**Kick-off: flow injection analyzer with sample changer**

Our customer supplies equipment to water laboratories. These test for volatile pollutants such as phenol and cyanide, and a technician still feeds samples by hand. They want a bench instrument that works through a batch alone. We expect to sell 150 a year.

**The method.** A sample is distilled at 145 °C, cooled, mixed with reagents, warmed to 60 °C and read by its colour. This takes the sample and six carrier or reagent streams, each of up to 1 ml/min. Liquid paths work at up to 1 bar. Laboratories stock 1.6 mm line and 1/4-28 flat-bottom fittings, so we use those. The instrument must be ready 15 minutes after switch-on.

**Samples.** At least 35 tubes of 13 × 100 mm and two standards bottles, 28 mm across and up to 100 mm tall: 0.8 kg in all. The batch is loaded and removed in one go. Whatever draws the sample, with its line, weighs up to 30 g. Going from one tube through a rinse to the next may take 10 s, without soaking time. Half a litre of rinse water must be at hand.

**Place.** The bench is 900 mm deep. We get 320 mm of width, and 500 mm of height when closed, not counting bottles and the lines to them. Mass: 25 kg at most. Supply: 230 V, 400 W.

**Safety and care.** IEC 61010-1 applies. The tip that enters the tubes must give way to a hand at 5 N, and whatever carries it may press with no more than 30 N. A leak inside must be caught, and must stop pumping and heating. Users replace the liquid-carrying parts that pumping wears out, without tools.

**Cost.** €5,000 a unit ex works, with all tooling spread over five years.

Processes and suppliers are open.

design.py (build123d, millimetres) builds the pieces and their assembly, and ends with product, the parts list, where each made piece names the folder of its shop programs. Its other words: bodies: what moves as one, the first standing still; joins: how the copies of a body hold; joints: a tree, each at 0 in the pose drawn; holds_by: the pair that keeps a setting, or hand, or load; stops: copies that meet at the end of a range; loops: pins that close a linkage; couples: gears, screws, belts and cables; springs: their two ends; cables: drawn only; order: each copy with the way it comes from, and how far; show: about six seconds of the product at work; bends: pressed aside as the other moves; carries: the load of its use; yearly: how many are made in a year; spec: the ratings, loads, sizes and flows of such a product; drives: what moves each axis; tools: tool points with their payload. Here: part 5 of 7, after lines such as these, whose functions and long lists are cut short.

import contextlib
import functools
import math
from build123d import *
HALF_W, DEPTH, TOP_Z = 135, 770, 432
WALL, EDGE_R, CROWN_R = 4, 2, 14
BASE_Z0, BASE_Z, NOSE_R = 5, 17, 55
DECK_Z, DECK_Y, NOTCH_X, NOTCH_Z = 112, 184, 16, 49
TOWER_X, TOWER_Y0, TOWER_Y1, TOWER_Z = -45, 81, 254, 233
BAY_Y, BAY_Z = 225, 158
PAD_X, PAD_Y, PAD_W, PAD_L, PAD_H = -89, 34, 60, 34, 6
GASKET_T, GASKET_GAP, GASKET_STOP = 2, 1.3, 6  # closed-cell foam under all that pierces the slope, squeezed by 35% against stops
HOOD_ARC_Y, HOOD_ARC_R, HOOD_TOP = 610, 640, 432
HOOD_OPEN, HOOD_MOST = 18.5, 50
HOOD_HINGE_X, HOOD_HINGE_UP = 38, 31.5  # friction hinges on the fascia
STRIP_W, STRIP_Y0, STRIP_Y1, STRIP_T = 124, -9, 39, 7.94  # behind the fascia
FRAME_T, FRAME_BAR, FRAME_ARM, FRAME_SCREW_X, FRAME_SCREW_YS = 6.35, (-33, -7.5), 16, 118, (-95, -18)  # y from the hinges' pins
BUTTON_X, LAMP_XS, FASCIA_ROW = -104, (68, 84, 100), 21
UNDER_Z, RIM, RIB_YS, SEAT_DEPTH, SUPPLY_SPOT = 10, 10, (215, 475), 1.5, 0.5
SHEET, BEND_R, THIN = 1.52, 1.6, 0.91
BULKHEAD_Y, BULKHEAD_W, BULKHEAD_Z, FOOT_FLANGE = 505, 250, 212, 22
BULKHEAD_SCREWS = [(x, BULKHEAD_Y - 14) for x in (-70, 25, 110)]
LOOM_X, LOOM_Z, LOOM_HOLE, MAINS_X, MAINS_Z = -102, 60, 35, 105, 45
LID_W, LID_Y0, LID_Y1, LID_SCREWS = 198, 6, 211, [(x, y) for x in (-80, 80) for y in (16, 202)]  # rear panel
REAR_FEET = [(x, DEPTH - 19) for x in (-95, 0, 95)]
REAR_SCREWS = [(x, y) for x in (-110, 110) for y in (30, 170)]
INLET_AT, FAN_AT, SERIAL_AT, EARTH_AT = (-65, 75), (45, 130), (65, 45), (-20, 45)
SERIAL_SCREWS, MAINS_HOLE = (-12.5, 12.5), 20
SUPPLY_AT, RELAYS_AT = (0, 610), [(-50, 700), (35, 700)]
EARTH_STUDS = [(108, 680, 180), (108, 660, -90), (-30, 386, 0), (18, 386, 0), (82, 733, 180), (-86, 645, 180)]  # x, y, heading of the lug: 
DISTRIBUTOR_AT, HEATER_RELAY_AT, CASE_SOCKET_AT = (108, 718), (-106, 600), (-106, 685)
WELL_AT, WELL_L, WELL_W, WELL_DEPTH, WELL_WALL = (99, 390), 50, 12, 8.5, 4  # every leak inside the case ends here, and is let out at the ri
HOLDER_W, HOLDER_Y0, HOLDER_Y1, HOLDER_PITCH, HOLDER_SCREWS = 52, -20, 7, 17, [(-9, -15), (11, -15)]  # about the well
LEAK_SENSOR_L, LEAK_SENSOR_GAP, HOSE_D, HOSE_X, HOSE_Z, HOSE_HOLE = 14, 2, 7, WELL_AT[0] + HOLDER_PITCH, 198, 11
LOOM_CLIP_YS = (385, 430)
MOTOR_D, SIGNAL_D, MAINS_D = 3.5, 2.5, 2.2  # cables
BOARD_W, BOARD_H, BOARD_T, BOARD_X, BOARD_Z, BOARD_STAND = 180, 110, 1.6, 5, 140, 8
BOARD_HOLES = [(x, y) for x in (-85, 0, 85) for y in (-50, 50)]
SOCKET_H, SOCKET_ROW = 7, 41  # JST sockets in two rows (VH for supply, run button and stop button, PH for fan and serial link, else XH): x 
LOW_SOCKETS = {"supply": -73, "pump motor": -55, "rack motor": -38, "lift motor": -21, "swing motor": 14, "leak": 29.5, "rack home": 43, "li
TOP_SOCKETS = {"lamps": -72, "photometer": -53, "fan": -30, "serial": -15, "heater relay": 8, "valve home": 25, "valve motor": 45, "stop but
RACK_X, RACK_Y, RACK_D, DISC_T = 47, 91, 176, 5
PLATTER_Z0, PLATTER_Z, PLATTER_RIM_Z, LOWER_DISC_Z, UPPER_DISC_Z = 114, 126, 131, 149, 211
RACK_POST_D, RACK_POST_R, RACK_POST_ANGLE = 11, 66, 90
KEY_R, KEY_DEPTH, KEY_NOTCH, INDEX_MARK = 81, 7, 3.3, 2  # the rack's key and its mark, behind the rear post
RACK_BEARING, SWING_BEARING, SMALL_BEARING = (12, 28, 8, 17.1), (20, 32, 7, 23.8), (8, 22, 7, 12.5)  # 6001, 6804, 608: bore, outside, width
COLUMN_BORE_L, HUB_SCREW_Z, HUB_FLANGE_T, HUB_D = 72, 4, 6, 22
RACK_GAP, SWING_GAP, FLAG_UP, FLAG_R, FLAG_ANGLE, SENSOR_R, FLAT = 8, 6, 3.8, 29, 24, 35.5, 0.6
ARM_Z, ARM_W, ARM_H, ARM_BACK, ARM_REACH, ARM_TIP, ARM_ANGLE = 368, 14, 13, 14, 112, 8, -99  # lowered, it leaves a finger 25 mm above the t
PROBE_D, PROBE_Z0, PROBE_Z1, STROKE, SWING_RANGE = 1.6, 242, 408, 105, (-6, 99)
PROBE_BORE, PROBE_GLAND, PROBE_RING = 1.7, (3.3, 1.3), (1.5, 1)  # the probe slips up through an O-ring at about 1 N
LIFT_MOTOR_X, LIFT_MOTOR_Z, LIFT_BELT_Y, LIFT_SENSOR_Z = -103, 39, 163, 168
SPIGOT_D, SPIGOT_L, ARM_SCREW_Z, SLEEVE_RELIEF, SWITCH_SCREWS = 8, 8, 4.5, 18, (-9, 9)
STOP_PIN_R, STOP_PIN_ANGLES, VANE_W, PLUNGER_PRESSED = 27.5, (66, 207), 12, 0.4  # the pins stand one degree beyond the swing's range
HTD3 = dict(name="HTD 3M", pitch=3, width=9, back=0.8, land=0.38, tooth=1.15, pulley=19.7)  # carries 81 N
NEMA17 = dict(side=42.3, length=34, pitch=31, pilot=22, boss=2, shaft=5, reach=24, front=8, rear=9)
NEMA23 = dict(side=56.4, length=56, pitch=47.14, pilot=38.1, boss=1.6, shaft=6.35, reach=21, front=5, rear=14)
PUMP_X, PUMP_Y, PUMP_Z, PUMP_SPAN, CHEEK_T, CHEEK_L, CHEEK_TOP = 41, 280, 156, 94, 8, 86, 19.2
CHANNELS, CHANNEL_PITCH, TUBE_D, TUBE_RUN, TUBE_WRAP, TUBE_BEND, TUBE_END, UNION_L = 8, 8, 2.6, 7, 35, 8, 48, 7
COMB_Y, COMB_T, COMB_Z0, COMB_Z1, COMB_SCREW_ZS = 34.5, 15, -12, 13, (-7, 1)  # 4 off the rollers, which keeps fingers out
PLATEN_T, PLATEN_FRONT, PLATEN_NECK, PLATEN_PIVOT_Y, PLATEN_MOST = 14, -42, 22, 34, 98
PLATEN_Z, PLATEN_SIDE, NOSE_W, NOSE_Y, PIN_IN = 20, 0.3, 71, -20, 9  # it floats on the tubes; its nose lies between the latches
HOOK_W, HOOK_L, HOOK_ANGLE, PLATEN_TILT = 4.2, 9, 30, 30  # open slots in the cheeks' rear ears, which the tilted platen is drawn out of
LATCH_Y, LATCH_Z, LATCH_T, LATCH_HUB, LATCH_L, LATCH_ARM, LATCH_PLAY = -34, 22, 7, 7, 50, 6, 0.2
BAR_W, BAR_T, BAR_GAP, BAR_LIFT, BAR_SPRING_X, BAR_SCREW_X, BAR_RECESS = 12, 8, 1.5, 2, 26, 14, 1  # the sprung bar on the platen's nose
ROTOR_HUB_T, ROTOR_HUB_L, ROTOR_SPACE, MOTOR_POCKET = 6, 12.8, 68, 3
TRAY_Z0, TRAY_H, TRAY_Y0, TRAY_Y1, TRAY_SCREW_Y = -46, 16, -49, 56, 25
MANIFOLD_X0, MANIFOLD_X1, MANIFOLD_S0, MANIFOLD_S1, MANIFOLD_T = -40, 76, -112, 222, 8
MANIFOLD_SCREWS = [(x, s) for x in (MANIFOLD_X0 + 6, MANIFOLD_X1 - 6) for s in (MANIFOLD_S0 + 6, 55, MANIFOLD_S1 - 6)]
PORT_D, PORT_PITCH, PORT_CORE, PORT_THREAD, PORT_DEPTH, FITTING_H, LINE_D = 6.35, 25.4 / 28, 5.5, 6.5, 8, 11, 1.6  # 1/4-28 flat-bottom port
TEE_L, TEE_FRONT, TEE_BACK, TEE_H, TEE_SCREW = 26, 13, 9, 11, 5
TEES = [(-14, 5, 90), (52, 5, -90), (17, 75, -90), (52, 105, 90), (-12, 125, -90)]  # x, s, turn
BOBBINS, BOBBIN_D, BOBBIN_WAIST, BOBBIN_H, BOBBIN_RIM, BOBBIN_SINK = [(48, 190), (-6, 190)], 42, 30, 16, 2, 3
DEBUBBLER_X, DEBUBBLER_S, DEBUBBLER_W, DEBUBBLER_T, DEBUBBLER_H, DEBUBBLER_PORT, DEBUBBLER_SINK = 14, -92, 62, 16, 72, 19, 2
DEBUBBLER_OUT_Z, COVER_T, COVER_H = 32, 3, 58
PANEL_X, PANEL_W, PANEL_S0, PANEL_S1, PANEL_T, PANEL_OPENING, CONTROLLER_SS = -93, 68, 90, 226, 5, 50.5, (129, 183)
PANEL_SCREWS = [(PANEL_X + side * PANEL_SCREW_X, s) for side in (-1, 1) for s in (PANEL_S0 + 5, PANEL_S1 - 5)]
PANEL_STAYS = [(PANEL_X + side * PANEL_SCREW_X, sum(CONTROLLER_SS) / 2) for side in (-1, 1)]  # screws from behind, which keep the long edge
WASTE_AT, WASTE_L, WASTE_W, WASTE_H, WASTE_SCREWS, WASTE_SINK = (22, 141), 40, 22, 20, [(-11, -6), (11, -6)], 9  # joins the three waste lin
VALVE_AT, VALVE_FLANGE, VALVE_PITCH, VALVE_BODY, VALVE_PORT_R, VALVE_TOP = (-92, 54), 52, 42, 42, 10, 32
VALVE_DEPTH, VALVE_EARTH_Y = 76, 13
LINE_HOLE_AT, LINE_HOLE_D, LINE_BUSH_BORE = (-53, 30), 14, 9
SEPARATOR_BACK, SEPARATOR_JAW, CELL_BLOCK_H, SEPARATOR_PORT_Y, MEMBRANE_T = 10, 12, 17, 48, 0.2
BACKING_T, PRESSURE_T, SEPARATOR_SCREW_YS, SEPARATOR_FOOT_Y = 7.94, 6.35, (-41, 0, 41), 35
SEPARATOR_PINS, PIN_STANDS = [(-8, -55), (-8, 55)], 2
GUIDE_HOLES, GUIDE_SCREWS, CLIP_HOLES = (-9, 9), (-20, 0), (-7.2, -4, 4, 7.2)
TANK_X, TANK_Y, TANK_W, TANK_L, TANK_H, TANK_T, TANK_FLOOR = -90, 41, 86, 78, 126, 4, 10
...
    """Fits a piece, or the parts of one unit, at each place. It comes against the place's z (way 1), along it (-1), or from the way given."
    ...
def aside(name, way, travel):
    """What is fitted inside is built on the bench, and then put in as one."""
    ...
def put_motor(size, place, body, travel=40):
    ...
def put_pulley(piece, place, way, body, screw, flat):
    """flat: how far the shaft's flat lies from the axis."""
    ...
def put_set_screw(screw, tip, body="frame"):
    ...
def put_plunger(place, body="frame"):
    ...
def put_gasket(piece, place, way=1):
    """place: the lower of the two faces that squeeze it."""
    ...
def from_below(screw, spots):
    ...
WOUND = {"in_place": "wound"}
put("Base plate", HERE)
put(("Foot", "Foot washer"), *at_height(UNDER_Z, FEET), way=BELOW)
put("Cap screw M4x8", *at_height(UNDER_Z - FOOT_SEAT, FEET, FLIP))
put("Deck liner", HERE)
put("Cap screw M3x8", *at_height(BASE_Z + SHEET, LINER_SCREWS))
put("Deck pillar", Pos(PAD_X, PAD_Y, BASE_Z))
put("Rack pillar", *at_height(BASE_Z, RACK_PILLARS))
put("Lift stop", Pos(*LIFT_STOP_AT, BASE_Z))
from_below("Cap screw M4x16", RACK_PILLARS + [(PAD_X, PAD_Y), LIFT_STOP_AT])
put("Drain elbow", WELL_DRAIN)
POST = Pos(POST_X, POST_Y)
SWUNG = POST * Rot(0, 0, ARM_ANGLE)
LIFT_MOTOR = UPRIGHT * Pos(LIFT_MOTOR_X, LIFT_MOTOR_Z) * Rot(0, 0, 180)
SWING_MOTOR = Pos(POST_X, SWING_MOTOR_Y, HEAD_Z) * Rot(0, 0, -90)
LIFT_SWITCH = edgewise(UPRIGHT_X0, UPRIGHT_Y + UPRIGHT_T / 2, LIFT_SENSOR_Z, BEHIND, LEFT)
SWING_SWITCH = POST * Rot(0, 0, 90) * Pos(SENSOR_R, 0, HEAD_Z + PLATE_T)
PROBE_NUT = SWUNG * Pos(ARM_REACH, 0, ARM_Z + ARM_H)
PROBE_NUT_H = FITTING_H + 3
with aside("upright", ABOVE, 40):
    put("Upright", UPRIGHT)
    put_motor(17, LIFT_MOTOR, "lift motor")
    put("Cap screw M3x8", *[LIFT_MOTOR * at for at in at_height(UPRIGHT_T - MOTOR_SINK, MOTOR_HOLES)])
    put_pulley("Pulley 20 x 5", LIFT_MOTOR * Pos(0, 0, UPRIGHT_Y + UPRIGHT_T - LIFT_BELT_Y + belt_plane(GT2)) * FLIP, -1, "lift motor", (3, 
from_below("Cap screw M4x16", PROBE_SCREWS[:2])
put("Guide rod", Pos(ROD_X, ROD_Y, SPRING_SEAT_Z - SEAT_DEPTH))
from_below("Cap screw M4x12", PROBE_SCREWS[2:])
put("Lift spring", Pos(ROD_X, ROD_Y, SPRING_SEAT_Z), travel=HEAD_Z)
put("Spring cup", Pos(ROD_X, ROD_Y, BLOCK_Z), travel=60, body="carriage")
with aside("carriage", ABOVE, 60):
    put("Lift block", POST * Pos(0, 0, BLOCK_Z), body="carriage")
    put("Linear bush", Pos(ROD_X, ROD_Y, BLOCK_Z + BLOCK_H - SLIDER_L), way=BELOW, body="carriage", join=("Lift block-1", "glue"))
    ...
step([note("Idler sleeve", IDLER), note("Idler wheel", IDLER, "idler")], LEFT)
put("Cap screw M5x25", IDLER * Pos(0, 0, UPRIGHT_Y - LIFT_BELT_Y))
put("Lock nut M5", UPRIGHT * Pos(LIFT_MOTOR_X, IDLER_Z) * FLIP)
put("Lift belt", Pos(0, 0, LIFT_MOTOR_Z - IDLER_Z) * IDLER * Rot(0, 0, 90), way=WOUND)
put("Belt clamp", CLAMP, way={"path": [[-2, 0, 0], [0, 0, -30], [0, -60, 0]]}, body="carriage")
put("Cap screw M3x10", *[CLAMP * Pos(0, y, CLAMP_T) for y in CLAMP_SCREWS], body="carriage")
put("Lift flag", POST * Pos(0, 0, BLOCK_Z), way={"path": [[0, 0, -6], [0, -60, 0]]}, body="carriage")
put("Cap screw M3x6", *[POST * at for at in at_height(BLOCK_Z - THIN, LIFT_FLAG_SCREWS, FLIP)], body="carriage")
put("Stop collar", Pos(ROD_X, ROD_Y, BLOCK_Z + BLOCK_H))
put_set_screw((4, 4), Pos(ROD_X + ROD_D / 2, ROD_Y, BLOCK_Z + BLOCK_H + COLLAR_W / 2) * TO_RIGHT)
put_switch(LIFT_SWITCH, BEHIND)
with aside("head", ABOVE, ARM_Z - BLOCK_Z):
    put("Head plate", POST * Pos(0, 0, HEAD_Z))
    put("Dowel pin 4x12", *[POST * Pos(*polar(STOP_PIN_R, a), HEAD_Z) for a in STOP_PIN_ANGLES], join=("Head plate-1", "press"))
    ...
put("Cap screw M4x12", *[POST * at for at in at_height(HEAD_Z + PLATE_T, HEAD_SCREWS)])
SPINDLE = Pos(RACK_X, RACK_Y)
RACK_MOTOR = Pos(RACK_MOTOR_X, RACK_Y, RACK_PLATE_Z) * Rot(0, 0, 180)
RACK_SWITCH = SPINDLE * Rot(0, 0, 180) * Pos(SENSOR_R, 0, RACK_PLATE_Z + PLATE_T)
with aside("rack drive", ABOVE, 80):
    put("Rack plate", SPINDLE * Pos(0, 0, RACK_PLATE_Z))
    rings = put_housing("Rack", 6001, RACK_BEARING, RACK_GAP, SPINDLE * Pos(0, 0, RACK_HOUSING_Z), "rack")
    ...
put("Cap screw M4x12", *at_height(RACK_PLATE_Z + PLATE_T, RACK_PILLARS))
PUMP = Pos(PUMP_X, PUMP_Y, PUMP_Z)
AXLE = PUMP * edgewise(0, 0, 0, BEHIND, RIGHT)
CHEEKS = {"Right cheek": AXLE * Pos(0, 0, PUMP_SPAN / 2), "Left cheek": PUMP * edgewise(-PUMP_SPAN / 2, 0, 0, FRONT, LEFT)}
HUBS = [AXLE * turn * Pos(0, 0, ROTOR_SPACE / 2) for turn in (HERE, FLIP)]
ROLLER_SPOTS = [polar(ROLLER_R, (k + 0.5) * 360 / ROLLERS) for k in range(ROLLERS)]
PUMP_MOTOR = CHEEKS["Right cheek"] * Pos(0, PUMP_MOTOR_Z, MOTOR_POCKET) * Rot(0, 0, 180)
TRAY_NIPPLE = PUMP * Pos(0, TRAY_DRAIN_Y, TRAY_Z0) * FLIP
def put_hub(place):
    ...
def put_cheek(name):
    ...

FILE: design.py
with aside("pump", ABOVE, 180):
    put("Pump shaft", AXLE, body="rotor")
    put_hub(HUBS[0])
    step([note("Pump roller", AXLE * Pos(at), f"roller {k + 1}") for k, at in enumerate(ROLLER_SPOTS)], LEFT)
    put_hub(HUBS[1])
    put_cheek("Right cheek")
    put_motor(23, PUMP_MOTOR, "pump motor")
    put("Cap screw M4x16", *[PUMP_MOTOR * at for at in at_height(-NEMA23["front"], square(NEMA23["pitch"]), FLIP)], travel=70)
    put("Lock nut M4", *[PUMP_MOTOR * at for at in at_height(CHEEK_T - MOTOR_POCKET, square(NEMA23["pitch"]))])
    put("Tube comb", *[PUMP * Rot(0, 0, turn) * Pos(0, COMB_Y) for turn in (180, 0)], way=LEFT)
    with aside("drip tray", LEFT, 40):
        put("Drip tray", PUMP * Pos(0, 0, TRAY_Z0))
        put("Hose nipple", TRAY_NIPPLE)
    put_cheek("Left cheek")
    put("Countersunk screw M3x16", *[cheek * at for cheek in CHEEKS.values() for at in at_height(CHEEK_T, CHEEK_SCREWS)])
    put_pulley("Pulley 40 x 8", AXLE * Pos(0, 0, PUMP_PULLEY_X), 1, "rotor", (4, 8), SMALL_BEARING[0] / 2 - FLAT)
    put_pulley("Pulley 16 x 6", AXLE * Pos(0, PUMP_MOTOR_Z, PUMP_PULLEY_X) * Rot(0, 0, 180), 1, "pump motor", (3, 4), NEMA23["shaft"] / 2 - 0.5)
    put("Pump belt", AXLE * Pos(0, PUMP_MOTOR_Z, PUMP_PULLEY_X + belt_plane(HTD3)) * Rot(0, 0, 90), way=WOUND)
put("Bay pillar", *at_height(BASE_Z, BAY_PILLARS))
from_below("Cap screw M4x16", CHEEK_FEET + BAY_PILLARS)

# Heaters, condenser and leak sensor
CONDENSER, HOLDER = Pos(*CONDENSER_AT, BASE_Z), Pos(*WELL_AT, BASE_Z)
LEAK_SENSOR, *WELL_NIPPLES = [HOLDER * Pos(k * HOLDER_PITCH, 0, HOLDER_H) for k in (-1, 0, 1)]
CUT_OUTS, CARTRIDGES = ["Cut-out", "Low cut-out"], ["Cartridge", "Low cartridge"]
CORES = at_height(CORE_Z, HEATERS)
CORE_LUGS = [core * Pos(0, CORE_EARTH_Y, CORE_H + WASHER_T) * Rot(0, 0, -90) for core in CORES]


def put_earth(lug, pieces=("Earth lug", "Earth lug sleeve")):
    put("Toothed washer", lug * Pos(0, 0, -WASHER_T))
    put(pieces, lug)
    put("Button screw M4x8", lug * Pos(0, 0, LUG_T))


put("Heater spacer", *at_height(BASE_Z, HEATER_SCREWS))
for number, core in enumerate(CORES, 1):
    with aside(f"heater {number}", ABOVE, 60):
        copy = put("Heater core", core)
        put([CARTRIDGES[number - 1] + part for part in (" heater", " plug", " leads")], core * Pos(0, 0, CORE_H - CARTRIDGE_DEPTH), travel=70)
        put_set_screw((3, 6), core * Pos(-CARTRIDGE_D / 2, 0, CORE_SCREW_Z) * TO_LEFT)
        put("Pt100", core * Pos(PT100_X, 0, CORE_H))
        put([CUT_OUTS[number - 1] + part for part in ("", " cap", " bracket", " tabs")], core * FLIP)
        put("Cap screw M3x6", *[core * FLIP * Pos(side * CUTOUT_PITCH / 2, 0, 0.7) for side in (-1, 1)])
        put("Cut-out boot", core * FLIP, join=(CUT_OUTS[number - 1] + "-1", "press"))  # stretched over the body
        put("Heater jacket", core, travel=130, join=(copy, "press"))  # stretched over the core
        put_earth(CORE_LUGS[number - 1], "Heater lug")
from_below("Cap screw M4x55", HEATER_SCREWS)
put("Condenser core", CONDENSER)  # on thermal paste
from_below("Cap screw M4x16", [CONDENSER_AT])
put("Sensor holder", HOLDER)
put("Cap screw M3x14", *at_height(BASE_Z + HOLDER_H, HOLDER_FEET))
put("Leak sensor", LEAK_SENSOR)
put("Hose nipple", *WELL_NIPPLES)

# Electrics
SUPPLY, RELAYS = Pos(*SUPPLY_AT, BASE_Z), at_height(BASE_Z, RELAYS_AT)
LID = REAR * Pos(0, 0, SHEET)  # the rear panel's outer face
INLET, FAN, SERIAL = LID * Pos(INLET_AT), LID * Pos(*FAN_AT, -SHEET) * Rot(0, 180, 0), LID * Pos(*SERIAL_AT, -SHEET)
GROMMETS = {"Loom grommet": BULKHEAD * Pos(-LOOM_X, LOOM_Z), "Mains grommet": BULKHEAD * Pos(-MAINS_X, MAINS_Z), "Hose grommet": BULKHEAD * Pos(-HOSE_X, HOSE_Z)}
UNITS = {"Distribution block": Pos(*DISTRIBUTOR_AT, BASE_Z), "Heater relay": Pos(*HEATER_RELAY_AT, BASE_Z), "Case socket": Pos(*CASE_SOCKET_AT, BASE_Z)}
PLUG = UNITS["Case socket"] * Pos(0, 0, CASE_SOCKET[2] - CASE_PLUG[3])
PANEL_LUG = LID * Pos(*EARTH_AT, -SHEET - WASHER_T) * FLIP * Rot(0, 0, -90)
BASE_LUGS = [Pos(x, y, BASE_Z + WASHER_T) * Rot(0, 0, heading) for x, y, heading in EARTH_STUDS]
with aside("bulkhead", ABOVE, 60):
    put("Bulkhead", HERE)
    put("Board standoff", *[MAIN_BOARD * at for at in at_height(-BOARD_STAND, BOARD_HOLES)], way=-1, join=("Bulkhead-1", "press"))
    for name, place in GROMMETS.items():
        put(name, place, join=("Bulkhead-1", "snap"))
    put("Main board", MAIN_BOARD)
    put("Cap screw M3x6", *[MAIN_BOARD * at for at in at_height(BOARD_T, BOARD_HOLES)])
put("Cap screw M4x8", *at_height(BASE_Z + SHEET, BULKHEAD_SCREWS))
put(("Power supply", "Terminal cover"), SUPPLY)
put("Cap screw M3x8", *at_height(UNDER_Z + SUPPLY_SPOT, SUPPLY_SCREWS, FLIP))
put(("Relay base", "Relay", "Relay terminals", "Relay lamp"), *RELAYS)
put("Cap screw M4x10", *at_height(BASE_Z + RELAY_BASE, RELAY_SCREWS))
for name, place in UNITS.items():
    put(name, place)
put("Cap screw M4x10", *at_height(BASE_Z + FLANGE_T, UNIT_SCREWS))
for lug in BASE_LUGS:
    put_earth(lug)
put("Loom clip", *at_height(BASE_Z, [(LOOM_X, y) for y in LOOM_CLIP_YS]))
put("Button screw M4x8", *at_height(BASE_Z + P_CLIP_LEGS, LOOM_SCREWS))
with aside("rear frame", ABOVE, 40):
    put("Rear frame", HERE)
    put("Clinch nut M4", *[REAR * at for at in at_height(-SHEET, REAR_SCREWS + LID_SCREWS, FLIP)], travel=10, join=("Rear frame-1", "press"))
put("Cap screw M4x8", *at_height(BASE_Z + SHEET, REAR_FEET))

# The case, with all that hangs in it
VALVE, BUTTON = SLOPE * Pos(*VALVE_AT, GASKET_GAP), FASCIA * Pos(BUTTON_X, FASCIA_ROW)
LAMPS = [FASCIA * Pos(x, FASCIA_ROW, -WALL - 1) for x in LAMP_XS]
CONTROLLERS = [SLOPE * Pos(PANEL_X, s, GASKET_GAP + PANEL_T) for s in CONTROLLER_SS]
SOURCE, DIODES = OPTICS * LAMP_PLACE * FLIP * Pos(0, 0, -1), [OPTICS * SAMPLE_DIODE, OPTICS * REFERENCE_DIODE]
NORMAL = outward(SLOPE)
VALVE_LUG = VALVE * Pos(0, VALVE_EARTH_Y, -VALVE_DEPTH - WASHER_T) * FLIP * Rot(0, 0, 180)

with aside("case", ABOVE, 400):
    put("Case", HERE)
    put("Insert M3", *SLOPE_INSERTS, travel=10, join=("Case-1", "press"))  # knurled, and melted in
    put("Stop insert", *[place * Pos(0, 0, GASKET_GAP) for place in STOP_INSERTS], travel=10, join=("Case-1", "press"))  # melted in down to a gauge
    put("Hinge strip", FASCIA * Pos(0, 0, -WALL - STRIP_T), way=-1, travel=20, join=("Case-1", "glue"))
    put("Stop cover", FASCIA * Pos(0, (STRIP_Y0 + STRIP_Y1) / 2, -WALL - STRIP_T), way=-1, travel=20, join=("Hinge strip-1", "glue"))
    put("Wiper bush", POST * Pos(0, 0, TOWER_Z), join=("Case-1", "snap"))
    put("Line bush", SLOPE * Pos(LINE_HOLE_AT), join=("Case-1", "snap"))
    step([note("Run button", BUTTON), note("Run button cap", BUTTON, "run button")], outward(BUTTON), 50)
    step([note("Stop button", STOP_BUTTON), note("Stop button cap", STOP_BUTTON, "stop button")], outward(STOP_BUTTON), 50)
    put("Run button nut", *[place * Pos(0, 0, BUTTON_PANEL - WALL) for place in (BUTTON, STOP_BUTTON)], way=-1)
    put("Status lamp", *LAMPS, way=-1, join=("Case-1", "press"))  # and secured with adhesive from behind
    with aside("photometer", -NORMAL, 40):
        put("Optical block", OPTICS)
        put("Beam splitter", OPTICS * Pos(0, SPLITTER_S, -SPLITTER_DEPTH), join=("Optical block-1", "glue"))
        put("Source lamp", SOURCE, way=-1, join=("Optical block-1", "glue"))
        put("Beam window", OPTICS * Pos(0, BEAM_WINDOW_S, -BEAM_DEPTH) * TO_REAR, join=("Optical block-1", "glue"))  # with a closed bead of epoxy
        put("Photodiode", *DIODES, join=("Optical block-1", "glue"))
        put("Hose nipple", OPTICS * CELL_DRAIN)
        put_gasket("Optics gasket", OPTICS)
        put("Standoff M3x8", *[DETECTOR * Pos(at) for at in DETECTOR_HOLES])
        put("Photometer board", DETECTOR * Pos(0, 0, DETECTOR_STAND))
        put("Standoff M3x15", *[DETECTOR * at for at in at_height(DETECTOR_STAND + BOARD_T, DETECTOR_HOLES)])
        put("Detector shield", DETECTOR * Pos(0, 0, DETECTOR_STAND + BOARD_T + SHIELD_STAND))
        put("Cap screw M3x6", *[DETECTOR * at for at in at_height(DETECTOR_STAND + BOARD_T + SHIELD_STAND + THIN, DETECTOR_HOLES)])
    put("Button screw M3x10", *[SLOPE * Pos(at) for at in OPTICS_SCREWS])
    put("Cell bezel", SLOPE * Pos(OPTICS_X, CELL_S))
    put("Cap screw M3x18", *[SLOPE * at for at in at_height(BEZEL_T, BEZEL_SCREWS)])
    put_gasket("Valve gasket", SLOPE * Pos(VALVE_AT))
    step([note("Valve drive", VALVE), note("Valve stator", VALVE), note("Valve rotor", VALVE, "valve")], NORMAL, 100)
    put("Cap screw M3x8", *[VALVE * at for at in at_height(4, square(VALVE_PITCH))])
    put_earth(VALVE_LUG)
    put_gasket("Panel gasket", SLOPE * Pos(PANEL_X, 0))
    with aside("controllers", NORMAL, 100):
        put("Controller panel", SLOPE * Pos(PANEL_X, 0, GASKET_GAP))
        put("Stop insert", *[SLOPE * Pos(at) * FLIP for at in PANEL_STAYS], travel=10, join=("Controller panel-1", "press"))
        put(("Controller", "Controller terminals", "Controller cover"), *CONTROLLERS, travel=100)
        for number, controller in enumerate(CONTROLLERS, 1):
            put("Controller clamp", controller, way=-1, travel=100, join=(f"Controller-{number}", "clamp"))
            put("Cable tie", controller * TIE_POST * Pos(0, 0, 3 - CONTROLLER_POST), way={"in_place": "tied"}, join=(f"Controller cover-{number}", "tie"))
    put("Button screw M3x10", *[SLOPE * at for at in at_height(GASKET_GAP + PANEL_T, PANEL_SCREWS)])
    put("Button screw M3x8", *[SLOPE * at for at in at_height(-WALL, PANEL_STAYS, FLIP)], travel=20)
    put("Separator frame", SEPARATOR)
    put("Cap screw M4x10", *[SEPARATOR * Pos(0, y * SEPARATOR_FOOT_Y, -WALL) * FLIP for y in (-1, 1)])
    put("Line guide", GUIDE)
    put("Line clip", CLIP)
    put("Button screw M3x12", *[place * Pos(0, 0, -WALL) * FLIP for place in (*[GUIDE * Pos(0, y) for y in GUIDE_SCREWS], CLIP)], travel=20)
put("Countersunk screw M4x12", Pos(PAD_X, PAD_Y, DECK_Z + PAD_H))
put("Button screw M4x10", *[REAR * at for at in at_height(WALL, REAR_SCREWS)])
put("Case plug", PLUG, way={"path": [[0, 0, 60], [50, 0, 0], [0, 120, 0]]})  # through the rear frame's window; the controllers were wired to it on the bench
with aside("rear panel", outward(LID), 60):
    put("Rear panel", LID)
    put(("Mains inlet", "Mains switch"), INLET)
    put("Countersunk screw M3x8", *[INLET * Pos(x, 0, INLET_T) for x in INLET_SCREWS])
    put("Nut M3", *[INLET * Pos(x, 0, -SHEET) * FLIP for x in INLET_SCREWS])
    with aside("fan", FRONT, 40):
        put(("Fan frame", "Fan rotor", "Fan leads"), FAN)
        for x, y in square(FAN_P):
            put("Nut M4", FAN * Pos(x, y, FAN_FL), way=(spot(FAN, x, y) - FAN.position).normalized(), travel=15)
    put("Button screw M4x10", *[FAN * at for at in at_height(-SHEET, square(FAN_P), FLIP)])
    put("Serial socket", SERIAL, way=-1)
    put("Jack post", *[SERIAL * Pos(x, 0, SHEET) for x in SERIAL_SCREWS])
    put("Button screw M4x10", LID * Pos(EARTH_AT))
    put("Toothed washer", PANEL_LUG * Pos(0, 0, -WASHER_T))
    put(("Earth lug", "Earth lug sleeve"), PANEL_LUG)
    put("Nut M4", PANEL_LUG * Pos(0, 0, LUG_T))
put("Button screw M4x6", *[LID * Pos(at) for at in LID_SCREWS])
put("Pump tube", *[PUMP * Pos(x, 0) for x in CHANNEL_XS])  # stretched, so that their stops pass the combs
PLATEN_PIVOT, BAR = PUMP * Pos(0, PLATEN_PIVOT_Y, PLATEN_PIVOT_Z) * TO_LEFT, PUMP * Pos(0, BAR_Y, BAR_Z)
SPRING_SEATS = [PUMP * Pos(side * BAR_SPRING_X, BAR_Y, SPRING_Z) for side in (-1, 1)]
LATCHES = {name: AXLE * Pos(LATCH_Y, LATCH_Z, side * (PUMP_SPAN / 2 - LATCH_PLAY - LATCH_T / 2)) for name, side in (("left latch", -1), ("right latch", 1))}
UNHOOKED = {"turn": {"at": xyz(PLATEN_PIVOT.position), "axis": LEFT, "angle": PLATEN_TILT}, "path": [xyz((0, *polar(-HOOK_L, HOOK_ANGLE))), [0, -2, 0], [0, 0, 60]]}
with aside("platen", UNHOOKED, 0):
    put("Pump platen", PUMP, body="platen")
    put("Dowel pin 4x20", *[PUMP * Pos(0, PLATEN_PIVOT_Y, PLATEN_PIVOT_Z) * turn * Pos(0, 0, PUMP_SPAN / 2 + CHEEK_T - 20) for turn in (TO_LEFT, TO_RIGHT)], travel=22, body="platen", join=("Pump platen-1", "press"))
    put("Platen spring", *SPRING_SEATS, body="platen")
    with aside("pressure bar", ABOVE, 30):
        put("Pressure bar", BAR, body="pressure bar")
        put("Dowel pin 4x20", *[BAR * Pos(0, 0, BAR_T / 2) * turn * Pos(0, 0, NOSE_W / 2 - PIN_IN) for turn in (TO_LEFT, TO_RIGHT)], travel=22, body="pressure bar", join=("Pressure bar-1", "press"))
    put("Shoulder screw 4x10", *[BAR * Pos(side * BAR_SCREW_X, 0, -BAR_GAP) for side in (-1, 1)], body="platen")
for (name, latch), turn in zip(LATCHES.items(), (FLIP, HERE)):
    put("Platen latch", latch, way=FRONT, travel=LATCH_L + 10, body=name)
    put("Shoulder screw 4x5", latch * turn * Pos(0, 0, LATCH_T / 2), travel=18, body=name)
put("Pump guard", *GUARDS)
put("Cap screw M4x25", *at_height(BAY_Z + 10, BAY_PILLARS))

# Chemistry
DEBUBBLER = Pos(spot(SLOPE, DEBUBBLER_X, DEBUBBLER_S, MANIFOLD_T))
COILS = [SLOPE * at for at in at_height(MANIFOLD_T, BOBBINS)]
TEE_FACES = [[SLOPE * tee * face for face in TEE_PORTS] for tee in TEE_PLACES]
STACK = SEPARATOR * Pos(SEPARATOR_SCREW_X, 0, SEPARATOR_JAW)
CELL_BLOCKS = [STACK * Pos(0, 0, BACKING_T + CELL_BLOCK_H), STACK * Pos(0, 0, BACKING_T + CELL_BLOCK_H + MEMBRANE_T) * FLIP]
FLOW_CELL = OPTICS * Pos(0, CELL_S, -CELL_DEPTH)
WASTE_UNION = SLOPE * WASTE_PLACE
with aside("manifold", {"path": [xyz(NORMAL * 2), [3.5, 0, 0], xyz(NORMAL * 60)]}, 0):
    put("Manifold plate", SLOPE)
    with aside("debubbler", NORMAL, 40):
        put("Debubbler", DEBUBBLER)
        put("Debubbler cover", DEBUBBLER * Pos(0, -DEBUBBLER_T / 2, DEBUBBLER_H - COVER_H / 2) * TO_FRONT, join=("Debubbler-1", "glue"))
    put("Button screw M3x12", *[SLOPE * at for at in at_height(DEBUBBLER_SINK, DEBUBBLER_SCREWS, FLIP)])
    put("Fitting", *[DEBUBBLER * face for face in DEBUBBLER_PORTS], travel=12)
    for tee, faces in zip(TEE_PLACES, TEE_FACES):
        with aside(f"tee {TEE_PLACES.index(tee) + 1}", NORMAL, 30):
            put("Mixing tee", SLOPE * tee)
            put("Fitting", *faces, travel=12)
    put("Cap screw M3x18", *[SLOPE * tee * Pos(0, TEE_SCREW, TEE_H) for tee in TEE_PLACES])
    with aside("waste union", NORMAL, 30):
        put("Waste union", WASTE_UNION)
        put("Waste nipple", WASTE_UNION * WASTE_OUTLET, travel=12)
        put("Fitting", *[WASTE_UNION * face for face in WASTE_INLETS], travel=12)
    put("Cap screw M3x18", *[WASTE_UNION * at for at in at_height(WASTE_H - WASTE_SINK, WASTE_SCREWS)])
    put("Bobbin", *COILS)
    put("Cap screw M3x20", *[coil * Pos(0, 0, BOBBIN_H - BOBBIN_SINK) for coil in COILS])
put("Button screw M3x12", *[SLOPE * at for at in at_height(MANIFOLD_T, MANIFOLD_SCREWS)])
put("Waste clip", WASTE_CLIP)
put("Button screw M3x6", WASTE_CLIP_SCREW * Pos(0, 0, P_CLIP_LEGS))
with aside("membrane cell", {"path": [[0, 0, PIN_STANDS + 0.5], [50, 0, 0]]}, 0):
    put("Backing plate", STACK)
    put("Dowel pin 3x50", *[STACK * at for at in at_height(-PIN_STANDS, SEPARATOR_PINS)], join=("Backing plate-1", "press"))
    put("Separator block", CELL_BLOCKS[0], travel=50)
    put("Membrane", CELL_BLOCKS[0])
    put("Separator block", CELL_BLOCKS[1], way=ABOVE)
    put("Pressure plate", CELL_BLOCKS[1] * Pos(0, 0, -CELL_BLOCK_H) * FLIP)
put("Separator screw", *[PLACES["Pressure plate"][0] * Pos(0, y, PRESSURE_T) for y in SEPARATOR_SCREW_YS])
put("Fitting", *[cell * face for cell in CELL_BLOCKS for face in CELL_BLOCK_PORTS], travel=12)
put("Flow cell", FLOW_CELL, join=("Optical block-1", "rests"))
put_plunger(SLOPE * Pos(OPTICS_X + CELL_W / 2 + PLUNGER_S - PLUNGER_PRESSED, CELL_S, BEZEL_T / 2) * TO_LEFT)
with aside("filter", NORMAL, 40):
    put("Filter holder", SLOPE * Pos(OPTICS_X, FILTER_S), join=("Case-1", "rests"))
    put("Filter", OPTICS * Pos(0, FILTER_S - FILTER_SLOT[1] / 2, -BEAM_DEPTH) * TO_FRONT, join=("Filter holder-1", "glue"))
    put("Filter ring", SLOPE * Pos(OPTICS_X, FILTER_S, -FILTER_GROOVE_DOWN), way={"in_place": "opened"})

# Rinse tank, probe arm and rack
TANK = Pos(TANK_X, TANK_Y, DECK_Z)
with aside("rinse tank", ABOVE, 40):  # annealed, and bonded with gap-filling acrylic cement
    put("Tank floor", TANK, join=("Case-1", "rests"))
    middle = (TANK_H + TANK_FLOOR) / 2
    for name, along, out, half in (("Tank front", RIGHT, BEHIND, TANK_L / 2), ("Tank side", BEHIND, RIGHT, TANK_W / 2)):
        for side in (-1, 1):
            wall = put(name, TANK * edgewise(0, 0, middle, along, Vector(out) * side) * Pos(0, 0, half - TANK_T), join=("Tank floor-1", "glue"))
            JOINS.extend([wall, f"Tank front-{k}", "glue"] for k in (1, 2) if name == "Tank side")
put("Platter", SPINDLE * Pos(0, 0, PLATTER_Z0), body="rack")
put("Countersunk screw M3x10", *[SPINDLE * at for at in at_height(PLATTER_Z, HUB_SCREWS)], body="rack")
put("Dowel pin 3x16", SPINDLE * Pos(*polar(KEY_R, RACK_POST_ANGLE), PLATTER_Z - KEY_DEPTH), body="rack", join=("Platter-1", "press"))  # the key stands out of the seated rack's floor
with aside("rack", ABOVE, 40):
    put("Rack column", SPINDLE * Pos(0, 0, PLATTER_Z), body="rack", join=("Platter-1", "rests"))
    put("Rack disc", SPINDLE * Pos(0, 0, UPPER_DISC_Z), body="rack")
    put("Rack knob", SPINDLE * Pos(0, 0, UPPER_DISC_Z + DISC_T), body="rack")
    put("Cap screw M6x30", SPINDLE * Pos(0, 0, PLATTER_Z + COLUMN_BORE_L) * FLIP, travel=110, body="rack")
    put("Rack post", *[SPINDLE * at for at in at_height(LOWER_DISC_Z + DISC_T, RACK_POSTS)], way=BELOW, body="rack")
    put("Button screw M4x14", *[SPINDLE * at for at in at_height(UPPER_DISC_Z + DISC_T, RACK_POSTS)], body="rack")
    put("Rack disc", SPINDLE * Pos(0, 0, LOWER_DISC_Z), way=BELOW, body="rack")
    put("Rack foot", *[SPINDLE * at for at in at_height(PLATTER_Z + DISC_T, RACK_POSTS)], way=BELOW, body="rack")
    put("Rack floor", SPINDLE * Pos(0, 0, PLATTER_Z + DISC_T) * Rot(0, 180, 0), body="rack", join=("Platter-1", "rests"))
    put("Countersunk screw M4x40", *[SPINDLE * at for at in at_height(PLATTER_Z, RACK_POSTS, FLIP)], travel=50, body="rack")
put("Probe arm", SWUNG * Pos(0, 0, ARM_Z), body="arm")
put_set_screw((4, 10), SWUNG * Pos(FLAT - SPIGOT_D / 2, 0, ARM_Z + ARM_SCREW_Z) * TO_LEFT, "arm")
put("Probe ring", PROBE_NUT * Pos(0, 0, PROBE_RING[1] / 2 - PORT_DEPTH - PROBE_GLAND[1]), body="arm")
put("Probe nut", PROBE_NUT, body="arm")
with aside("probe", ABOVE, PROBE_Z1 - PROBE_Z0):  # pushed down until its collar meets the nut; it slips up if its tip meets anything
    put("Probe", SWUNG * Pos(ARM_REACH, 0, PROBE_Z0), body="probe")
    put("Probe collar", PROBE_NUT * Pos(0, 0, PROBE_NUT_H), body="probe", join=("Probe-1", "crimp"))
put("Probe sleeve", SWUNG * Pos(ARM_REACH, 0, PROBE_Z1), body="probe", join=("Probe-1", "press"))  # stretched over the ends of probe and line

# Hood
RAISED = Pos(HOOD_PIVOT) * Rot(-HOOD_OPEN, 0, 0) * Pos(-HOOD_PIVOT)
FRAME = RAISED * HOOD_FRAME
with aside("hood", spot(FRAME, y=-1) - FRAME.position, 150):
    put("Hood", RAISED, body="hood")
    put("Window", RAISED * Pos(0, HOOD_ARC_Y, HOOD_TOP - HOOD_ARC_R), way=-1, body="hood", join=("Hood-1", "glue"))
    put("Insert M4x6", *[FRAME * at for at in at_height(0, FRAME_SCREWS, FLIP)], travel=10, body="hood", join=("Hood-1", "press"))  # knurled, and melted in
    with aside("hinges", -outward(FRAME), 80):
        put("Hood frame", FRAME * Pos(0, 0, -FRAME_T), body="hood")
        for x in (-HOOD_HINGE_X, HOOD_HINGE_X):
            fixed, moving = FASCIA * Pos(x, HOOD_HINGE_UP) * Rot(0, 0, 90), FRAME * edgewise(x, 0, HINGE_T, FRONT, BELOW)
            step([note("Hinge fixed leaf", fixed), note("Hinge pin", fixed), note("Hinge moving leaf", moving, "hood")], BEHIND)
        put("Button screw M5x12", *[FRAME * at for at in at_height(HINGE_T, LEAF_SCREWS)], body="hood")
    put("Button screw M4x12", *[FRAME * at for at in at_height(-FRAME_T, FRAME_SCREWS, FLIP)], travel=14, body="hood")
put("Countersunk screw M5x16", *[FASCIA * at for at in at_height(HINGE_T, HINGE_SCREWS)], way={"path": [xyz(outward(FASCIA) * 18), [0, -330, 0], [0, 0, -70], [250, 0, 0]]})
WEIGHTS = [Pos(x, y, SINKER_D / 2) * Rot(0, 0, heading) * TO_RIGHT for x, y, heading, _ in SINKERS]
put("Sinker", *WEIGHTS, way=ABOVE)
DRAIN_WAY = WELL_DRAIN * Pos(0, 0, ELBOW_H) * TO_RIGHT
DRAIN_COCK = DRAIN_WAY * Pos(0, 0, ELBOW_L + 2)
put("Drain cock", DRAIN_COCK, way=ABOVE)


# ================================================================ cables and liquid lines
CABLES = []


def run(bend, *corners):
    """Points and directions along straight runs that meet in round bends."""
    corners = [Vector(c) for c in corners]
    ways = [(b - a).normalized() for a, b in zip(corners, corners[1:])]
    rooms = [(b - a).length * (0.9 if k in (0, len(ways) - 1) else 0.48) for k, (a, b) in enumerate(zip(corners, corners[1:]))]
    points = [(corners[0], ways[0])]
    for k, corner in enumerate(corners[1:-1]):
        back = min(max(bend * math.tan(math.radians(ways[k].get_angle(ways[k + 1])) / 2), 1), rooms[k], rooms[k + 1])
        points += [(corner - ways[k] * back, ways[k]), (corner + ways[k + 1] * back, ways[k + 1])]
    return points + [(corners[-1], ways[-1])]


def helix(place, radius, z0, z1, turns):
    """It starts on the place's x axis; negative turns run clockwise."""
    count, rise = round(8 * abs(turns)), (z1 - z0) / (2 * math.pi * radius * abs(turns))
    steps = [place * Rot(0, 0, 360 * turns * k / count) * Pos(radius, 0, z0 + (z1 - z0) * k / count) for k in range(count + 1)]
    return [(at.position, (spot(at, 0, math.copysign(1, turns), rise) - at.position).normalized()) for at in steps]


def lay(d, finish, points, moving=()):
    CABLES.append({"d": d, "finish": finish, "through": [*moving, *[["frame", xyz(point), xyz(way)] for point, way in points]]})

def wire(d, colour, start, corners, end):
    """start and end: the terminal, and a point straight out from it."""
    lay(d, colour + " plastic", run(4 * d, *start, *corners, *end[::-1]))


def lead(place, length, x=0, y=0, z=0):
    return spot(place, x, y, z), spot(place, x, y, z + length)


def socket(name, pin=0):
    x, y = (LOW_SOCKETS[name], -SOCKET_ROW) if name in LOW_SOCKETS else (TOP_SOCKETS[name], SOCKET_ROW)
    return lead(MAIN_BOARD, 28, x + pin, y, BOARD_T + SOCKET_H)


def motor_socket(place, size, length):
    return lead(place * Pos(0, -size["side"] / 2 - 5, 4.5 - size["length"]) * TO_FRONT, length)


def switch_plug(place, length):
    return lead(place * Pos(9, 0, 3.2) * TO_RIGHT, length)


def supply_terminal(k, length=26):
    return lead(SUPPLY * Pos(SUPPLY_L / 2 - 5.2, 3 - SUPPLY_W / 2 + (k + 0.5) * SUPPLY_PITCH, SUPPLY_H - 11.8) * TO_RIGHT, length)


def relay_terminal(relay, end, side, length=25):
    return lead(relay, length, end * (RELAY_PITCH / 2 + 0.5), side * RELAY_TY, 17)


def controller_terminal(controller, column, row):
    return lead(controller * FLIP, 20, column * (CONTROLLER_BODY_W - 9) / 2, (2.5 - row) * CONTROLLER_PITCH, CONTROLLER_DEPTH - 2)


def inlet_tab(x, y, length):
    return lead(INLET * Pos(x, y) * FLIP, length, z=INLET_BEHIND + INLET_TAB_L - 1)


def detector_socket(name, length, pin=0):
    x, y = DETECTOR_SOCKETS[name]
    return lead(DETECTOR * Pos(x + pin, math.copysign(DETECTOR_L / 2 - 1, y), DETECTOR_STAND + BOARD_T + 2.5) * (TO_REAR if y > 0 else TO_FRONT), length)


def barrel(lug, length):
    return lead(lug * Pos(LUG_F + 4, 0, LUG_BARREL / 2) * TO_RIGHT, length)


def clamp(pole, k, length):
    return lead(UNITS["Distribution block"], length, *CLAMPS[pole][k], DISTRIBUTOR[2] - 5)


def relay_tab(k, length):
    return lead(UNITS["Heater relay"], length, *RELAY_TABS[k], HEATER_RELAY[2] - 5)


def socket_pole(k, length):
    return lead(UNITS["Case socket"] * SOCKET_POLES[k], length + 5, z=-5)


def plug_pole(k):
    return lead(PLUG * PLUG_POLES[k], 50, z=-5)


def level(point, z):
    return point.X, point.Y, z


# The loom from the drives runs along the base in two clips, and passes the bulkhead in its grommet.
LOOM = [  # socket, diameter, start, corners
    ("pump motor", MOTOR_D, motor_socket(PUMP_MOTOR, NEMA23, 18), [(20, 345, 98), (-70, 345, 60)]),
    ("leak", SIGNAL_D, lead(LEAK_SENSOR, 18, z=12), [(55, 350, 48), (-62, 335, 44), (-96, 325, 36)]),
    ("rack motor", MOTOR_D, motor_socket(RACK_MOTOR, NEMA17, 85), [(-90, 280, 45)]),
    ("rack home", SIGNAL_D, switch_plug(RACK_SWITCH, 19), [(-16.5, 135, 87), (-30, 195, 62), (-92, 290, 50)]),
    ("lift motor", MOTOR_D, motor_socket(LIFT_MOTOR, NEMA17, 20), [(LIFT_MOTOR_X, 250, 85)]),
    ("lift home", SIGNAL_D, switch_plug(LIFT_SWITCH, 20), [(-121, 201, 105), (-112, 280, 60)]),
    ("swing motor", MOTOR_D, motor_socket(SWING_MOTOR, NEMA17, 12.5), [(-124.6, SWING_MOTOR_Y, 90), (-116, 290, 45)]),
    ("swing home", SIGNAL_D, switch_plug(SWING_SWITCH, 8.6), [(-125, 191, 209), (-125, 191, 110), (-108, 280, 70)]),
]
for k, (name, d, start, corners) in enumerate(LOOM):
    (dx, dz), end = polar(4.2, 45 * k), socket(name)
    x, low, z = LOOM_X + dx, BASE_Z + P_CLIP_T + P_CLIP_D / 2 + dz, LOOM_Z + dz
    wire(d, "grey" if d == SIGNAL_D else "black", start, [*corners, (x, LOOM_CLIP_YS[0] - 25, low), (x, LOOM_CLIP_YS[1] + 15, low), (x, BULKHEAD_Y - 22, z), (x, end[1].Y, z), level(end[1], z)], end)

# The stop button's lead runs along the base, and passes the grommet below the loom.
end, z = lead(MAIN_BOARD, 36, TOP_SOCKETS["stop button"], SOCKET_ROW, BOARD_T + SOCKET_H), LOOM_Z - 9.5
wire(MOTOR_D, "black", lead(STOP_BUTTON * FLIP, 15, z=BUTTON_DEPTH + BUTTON_TAB_L - 1), [(-40, 75, 24), (-40, 150, 24), (-77, 372, 22), (-78, 462, 22), (LOOM_X, BULKHEAD_Y - 20, z), (LOOM_X, end[1].Y, z), level(end[1], z)], end)

# Mains: through fuse and switch to the distribution block, where each wire has a clamp of its own; the heaters' wires have silicone insulation
LIVE, NEUTRAL, EARTH, MINUS, PLUS = 0, 1, 2, 4, 5  # the supply's terminals
for k, (pole, colour, terminal) in enumerate((("live", "brown", LIVE), ("neutral", "blue", NEUTRAL))):
    side, feed, end = 2 * k - 1, clamp(pole, 0, 40 + 6 * k), supply_terminal(terminal, 20 + 6 * k)
    wire(MAINS_D, colour, inlet_tab(7 * side, INLET_PINS_Y - 2, 12), [], inlet_tab(4 * side, INLET_SWITCH_Y - 3.5, 12))
    wire(MAINS_D, colour, inlet_tab(4 * side, INLET_SWITCH_Y + 3.5, 20), [], feed)
    wire(MAINS_D, colour, clamp(pole, 2, 26), [level(end[1], 65)], end)
    end = socket_pole(k, 30)
    wire(MAINS_D, colour, clamp(pole, 1, 34), [(60, 670 - 4 * k, 73), level(end[1], 73)], end)
    first, second = [controller_terminal(controller, -1, 5 - k) for controller in CONTROLLERS]
    wire(MAINS_D, colour, plug_pole(k), [level(first[1], 190)], first)
    wire(MAINS_D, colour, (first[0], first[0] - NORMAL * (28 + 4 * k)), [], (second[0], second[0] - NORMAL * (28 + 4 * k)))
wire(MAINS_D, "green", inlet_tab(0, INLET_PINS_Y + 2, 28), [level(barrel(BASE_LUGS[0], 18)[1], 66)], barrel(BASE_LUGS[0], 18))
wire(MAINS_D, "green", barrel(BASE_LUGS[1], 35), [], supply_terminal(EARTH, 34))
wire(MAINS_D, "green", barrel(BASE_LUGS[4], 40), [spot(PANEL_LUG, 45, 0, 35)], barrel(PANEL_LUG, 30))
wire(MAINS_D, "green", barrel(BASE_LUGS[5], 10), [], socket_pole(8, 14))
wire(MAINS_D, "green", plug_pole(8), [(-118, 610, 150)], barrel(VALVE_LUG, 15))
wire(MAINS_D, "brown", clamp("live", 3, 42), [(60, 660, 81)], relay_tab(0, 36))
wire(MAINS_D, "brown", relay_tab(1, 44), [], relay_terminal(RELAYS[0], -1, 1, 50))
wire(MAINS_D, "brown", relay_terminal(RELAYS[0], -1, 1, 28), [], relay_terminal(RELAYS[1], -1, 1, 28))
for k, (core, relay, controller) in enumerate(zip(CORES, RELAYS, CONTROLLERS)):
    x, y = HEATERS[k]
    gap = [(MAINS_X + dx, MAINS_Z + dz) for dx, dz in square(5)][2 * k:]
    out, tabs = relay_terminal(relay, -1, -1), [lead(core * FLIP, 14, side * 6, 0, CUTOUT_TOP) for side in (1, -1)]
    wire(MAINS_D, "brown", out, [(gap[0][0], 665, 59), (gap[0][0], 530, gap[0][1]), (gap[0][0], 480, gap[0][1]), (x + 28, y + 35, tabs[0][1].Z), (x + 28, y, tabs[0][1].Z)], tabs[0])
    leads = [lead(core, 20, side * 0.2 * CARTRIDGE_D, 0, CORE_H - CARTRIDGE_DEPTH + CARTRIDGE_L + 29) for side in (-1, 1)]
    wire(MAINS_D, "brown", tabs[1], [(x - 35, y, tabs[1][1].Z), (x - 35, y, leads[0][1].Z)], leads[0])
    wire(MAINS_D, "blue", leads[1], [(x, 476, leads[1][1].Z), (gap[1][0], 476, 150), (gap[1][0], 476, gap[1][1]), (gap[1][0], 535, gap[1][1]), (120, 600, 72 + 4 * k)], clamp("neutral", 5 - k, 33 + 4 * k))
    wire(MAINS_D, "green", barrel(CORE_LUGS[k], 19), [], barrel(BASE_LUGS[2 + k], 24))
    for pole, row, colour, side in ((2 + 2 * k, 5, "red", 1), (3 + 2 * k, 4, "black", -1)):
        end, inner = controller_terminal(controller, 1, row), socket_pole(pole, 16)
        wire(1.5, colour, relay_terminal(relay, 1, side, 34), [level(inner[1], 68)], inner)
        wire(1.5, colour, plug_pole(pole), [level(end[1], 190)], end)
    start, end, inner, lane = lead(core, 30, PT100_X, 0, CORE_H + 12), controller_terminal(controller, 1, 1), socket_pole(6 + k, 28), LOOM_X + 10 - 20 * k
    wire(SIGNAL_D, "white", start, [(x + PT100_X, 468, start[1].Z), (lane, 468, 150), (lane, 468, LOOM_Z), (lane, inner[1].Y - 22, LOOM_Z)], inner)
    wire(SIGNAL_D, "white", plug_pole(6 + k), [level(end[1], 190)], end)

# Low voltage behind the bulkhead
for pin, colour, terminal in ((-2, "red", PLUS), (2, "black", MINUS)):
    start = supply_terminal(terminal, 12)
    wire(MAINS_D, colour, start, [level(start[1], BOARD_Z - SOCKET_ROW)], socket("supply", pin))
    start = lead(BUTTON * FLIP, 25, 2.4 * pin, 0, BUTTON_DEPTH + BUTTON_TAB_L - 1)
    wire(MAINS_D, "red", start, [level(start[1], 200)], socket("run button", pin))
    start = lead(FAN * Pos(0.3 * pin, -FAN_S / 2 - 12, FAN_WIRE / 2) * TO_FRONT, 15)
    wire(FAN_WIRE, colour, start, [(start[1].X, 720, start[1].Z)], socket("fan", 0.5 * pin))
    end = socket("heater relay", 0.6 * pin)
    wire(1.5, colour, relay_tab(2 + (pin > 0), 60), [(end[1].X, 575, end[1].Z)], end)
wire(MOTOR_D, "grey", lead(SERIAL * FLIP, 30, z=9), [(-50, 690, 140)], socket("serial"))
for side, colour in ((-1, "red"), (1, "black")):
    for k, lamp in enumerate(LAMPS):
        start = lead(lamp * FLIP, 25, 1.27 * side, 0, 4)
        wire(1.2, colour, start, [level(start[1], 215)], socket("lamps", 5 * (1 - k) + 1.25 * side))
    wire(1.2, colour, lead(SOURCE * FLIP, 12, 1.27 * side, 0, 4), [], detector_socket("lamp", 33, side))
    wire(1.2, colour, lead(DIODES[0], 11, 2.5 * side, 0, 5), [], detector_socket("sample", 32, side))
    wire(1.2, colour, lead(DIODES[1], 11, 2.5 * side, 0, 5), [spot(OPTICS, -36, OPTICS_S1 - 10, -12 + side), spot(OPTICS, -30, OPTICS_S1 + 12, -30 + side)], detector_socket("reference", 26, side))
for x, d, name in ((-4, MOTOR_D, "valve motor"), (4, SIGNAL_D, "valve home")):
    end = socket(name)
    wire(d, "black", lead(VALVE * FLIP, 35, x, 0, VALVE_DEPTH + 5), [(end[1].X, 585, end[1].Z)], end)
wire(MOTOR_D, "grey", detector_socket("bus", 22), [(socket("photometer")[1].X, 560, 205)], socket("photometer"))


# Drain hoses fall from the pump's tray and from the flow cell's pocket into the well. A third lies along the base:
# to empty the well, its end is lowered over the bench's edge and the cock behind the elbow opened
def hose_end(nipple, length):
    return lead(nipple, length, z=NIPPLE_L - NIPPLE_HOSE_IN)


wire(HOSE_D, "black", hose_end(TRAY_NIPPLE, 26), [], hose_end(WELL_NIPPLES[0], 28))
wire(HOSE_D, "black", hose_end(OPTICS * CELL_DRAIN, 30), [(46, 600, 250), (HOSE_X, 555, HOSE_Z + 4), (HOSE_X, BULKHEAD_Y + 20, HOSE_Z), (HOSE_X, BULKHEAD_Y - 25, HOSE_Z)], hose_end(WELL_NIPPLES[1], 110))
wire(HOSE_D, "black", lead(DRAIN_WAY, 5, z=ELBOW_L - NIPPLE_HOSE_IN), [], lead(DRAIN_COCK, -5, z=NIPPLE_HOSE_IN))
wire(HOSE_D, "black", lead(DRAIN_COCK, 24, z=COCK_L - NIPPLE_HOSE_IN), [(HALF_W + 6, 490, HOSE_D / 2), (HALF_W + 6, DEPTH + 30, HOSE_D / 2)], ((60, DEPTH + 30, HOSE_D / 2), (90, DEPTH + 30, HOSE_D / 2)))


def line(*corners, d=LINE_D, bend=60):
    lay(d, "#e6e6e2 plastic", run(bend, *corners))


def over(x, s, height=30):
    return spot(SLOPE, x, s, height)


def fitting(face, length=9):
    return lead(face, length, z=FITTING_H)


def valve_port(k, length=14):
    return lead(VALVE * Pos(polar(VALVE_PORT_R, 60 * k)), length, z=VALVE_TOP)


def pump_end(channel, side, length=12):
    return lead(PUMP * Pos(CHANNEL_XS[channel], side * TUBE_END, TUBE_RUN) * (TO_REAR if side > 0 else TO_FRONT), length - 3, z=UNION_L - 1)


def tee(number, end):
    """end: 'low', 'high' or 'side', as the tee lies on the slope."""
    first, second, side = TEE_FACES[number]
    low, high = (first, second) if TEES[number][2] > 0 else (second, first)
    tip, out = fitting({"low": low, "high": high, "side": side}[end], 7)
    return tip, out, out + NORMAL * 20


def coiled(before, coil, after):
    lay(LINE_D, "#e6e6e2 plastic", run(60, *before, coil[0][0])[:-1] + coil + run(60, coil[-1][0], *after)[1:])


def mixed(before, bobbin, after):
    radius = (BOBBIN_WAIST + LINE_D) / 2 + 0.15
    coiled([*before, spot(bobbin, radius, -26, 3)], helix(bobbin, radius, 3, BOBBIN_H - 3, 5.5), [spot(bobbin, -radius, -26, BOBBIN_H - 3), *after])


def dive(k):
    """The kth line's way through the bush in the slope."""
    return lead(SLOPE * Pos(LINE_HOLE_AT) * Pos(polar(3, 45 * k)), -50, z=26)


def heated(before, number, after):
    """The tails hang in loops, long enough to be threaded through the bush while the case is raised."""
    core = CORES[number]
    ins, outs = [[spot(core, side * JACKET_WAY_X, y, height) for y, height in ((14, z), (52, z), (52, 150))] + [(x, 400, 195), (x, 375, 50), (x - 25, 375, 50), (x - 25, 420, 200)]
                 for side, z, x in zip((1, -1), JACKET_WAYS, (-36 - 8 * number, -40 - 8 * number))]
    coiled([*before, *dive(2 * number), *ins[::-1]], helix(core, JACKET_WAY_X, *JACKET_WAYS, -15.5), [*outs, *dive(2 * number + 1)[::-1], *after])


def cooled(before, number, after):
    radius, (low, high) = (CONDENSER_WAIST + LINE_D) / 2 + 0.05, CONDENSER_WAISTS[number]
    ins, outs = [[spot(CONDENSER, side * radius, 28, z), spot(CONDENSER, side * radius, 28, 165), (x, 410, 200), (x, 390, 60), (x - 25, 390, 60), (x - 25, 430, 200)]
                 for side, z, x in zip((1, -1), (low + 1.5, high - 1.5), (-74 - 8 * number, -78 - 8 * number))]
    coiled([*before, *dive(4 + 2 * number), *ins[::-1]], helix(CONDENSER, radius, low + 1.5, high - 1.5, -10.5), [*outs, *dive(5 + 2 * number)[::-1], *after])


def guided(y, z):
    return spot(GUIDE, -28, y, z), spot(GUIDE, 0, y, z), spot(GUIDE, 26, y, z)


# The pump draws the sample through probe and loop, and pushes carrier and reagents.
DONOR, ACCEPTOR = [[fitting(cell * face, 10) for face in CELL_BLOCK_PORTS[::turn]] for cell, turn in zip(CELL_BLOCKS, (1, -1))]  # front, rear
STREAM_IN, GAS_OUT, LIQUID_OUT = [fitting(DEBUBBLER * face, 6.5 if k == 2 else 18) for k, face in enumerate(DEBUBBLER_PORTS)]
CELL_IN, CELL_OUT = [lead(FLOW_CELL, 16, x, 0, CELL_H) for x in (-3.2, 3.2)]
DRAINS = [fitting(WASTE_UNION * face, 16) for face in WASTE_INLETS]
probe_top = ["probe", xyz(spot(SWUNG, ARM_REACH, 0, PROBE_Z1)), [0, 0, 1]]
arch = ["probe", xyz(spot(SWUNG, ARM_REACH - 22, 0, PROBE_Z1 + 12)), xyz(spot(SWUNG, -1) - SWUNG.position)]
lay(LINE_D, "#e6e6e2 plastic", run(60, (-108, 290, 315), (-104, 318, 292), (-100, 320, 215), (-60, 320, 215), (-52, 322, 310), (-52, 440, 318), *valve_port(0, 22)[::-1]), moving=[probe_top, arch])  # its loop lets the hood shut
line(*valve_port(1), over(-70, 100, 50), over(-114, 100, 50), over(-122, 50, 50), *valve_port(4)[::-1])
line(*valve_port(5, 14), (-50, 478, 304), (-40, 420, 262), *guided(GUIDE_HOLES[1], 5)[::-1], (-30, 215, 195), *pump_end(0, -1, 17)[::-1])
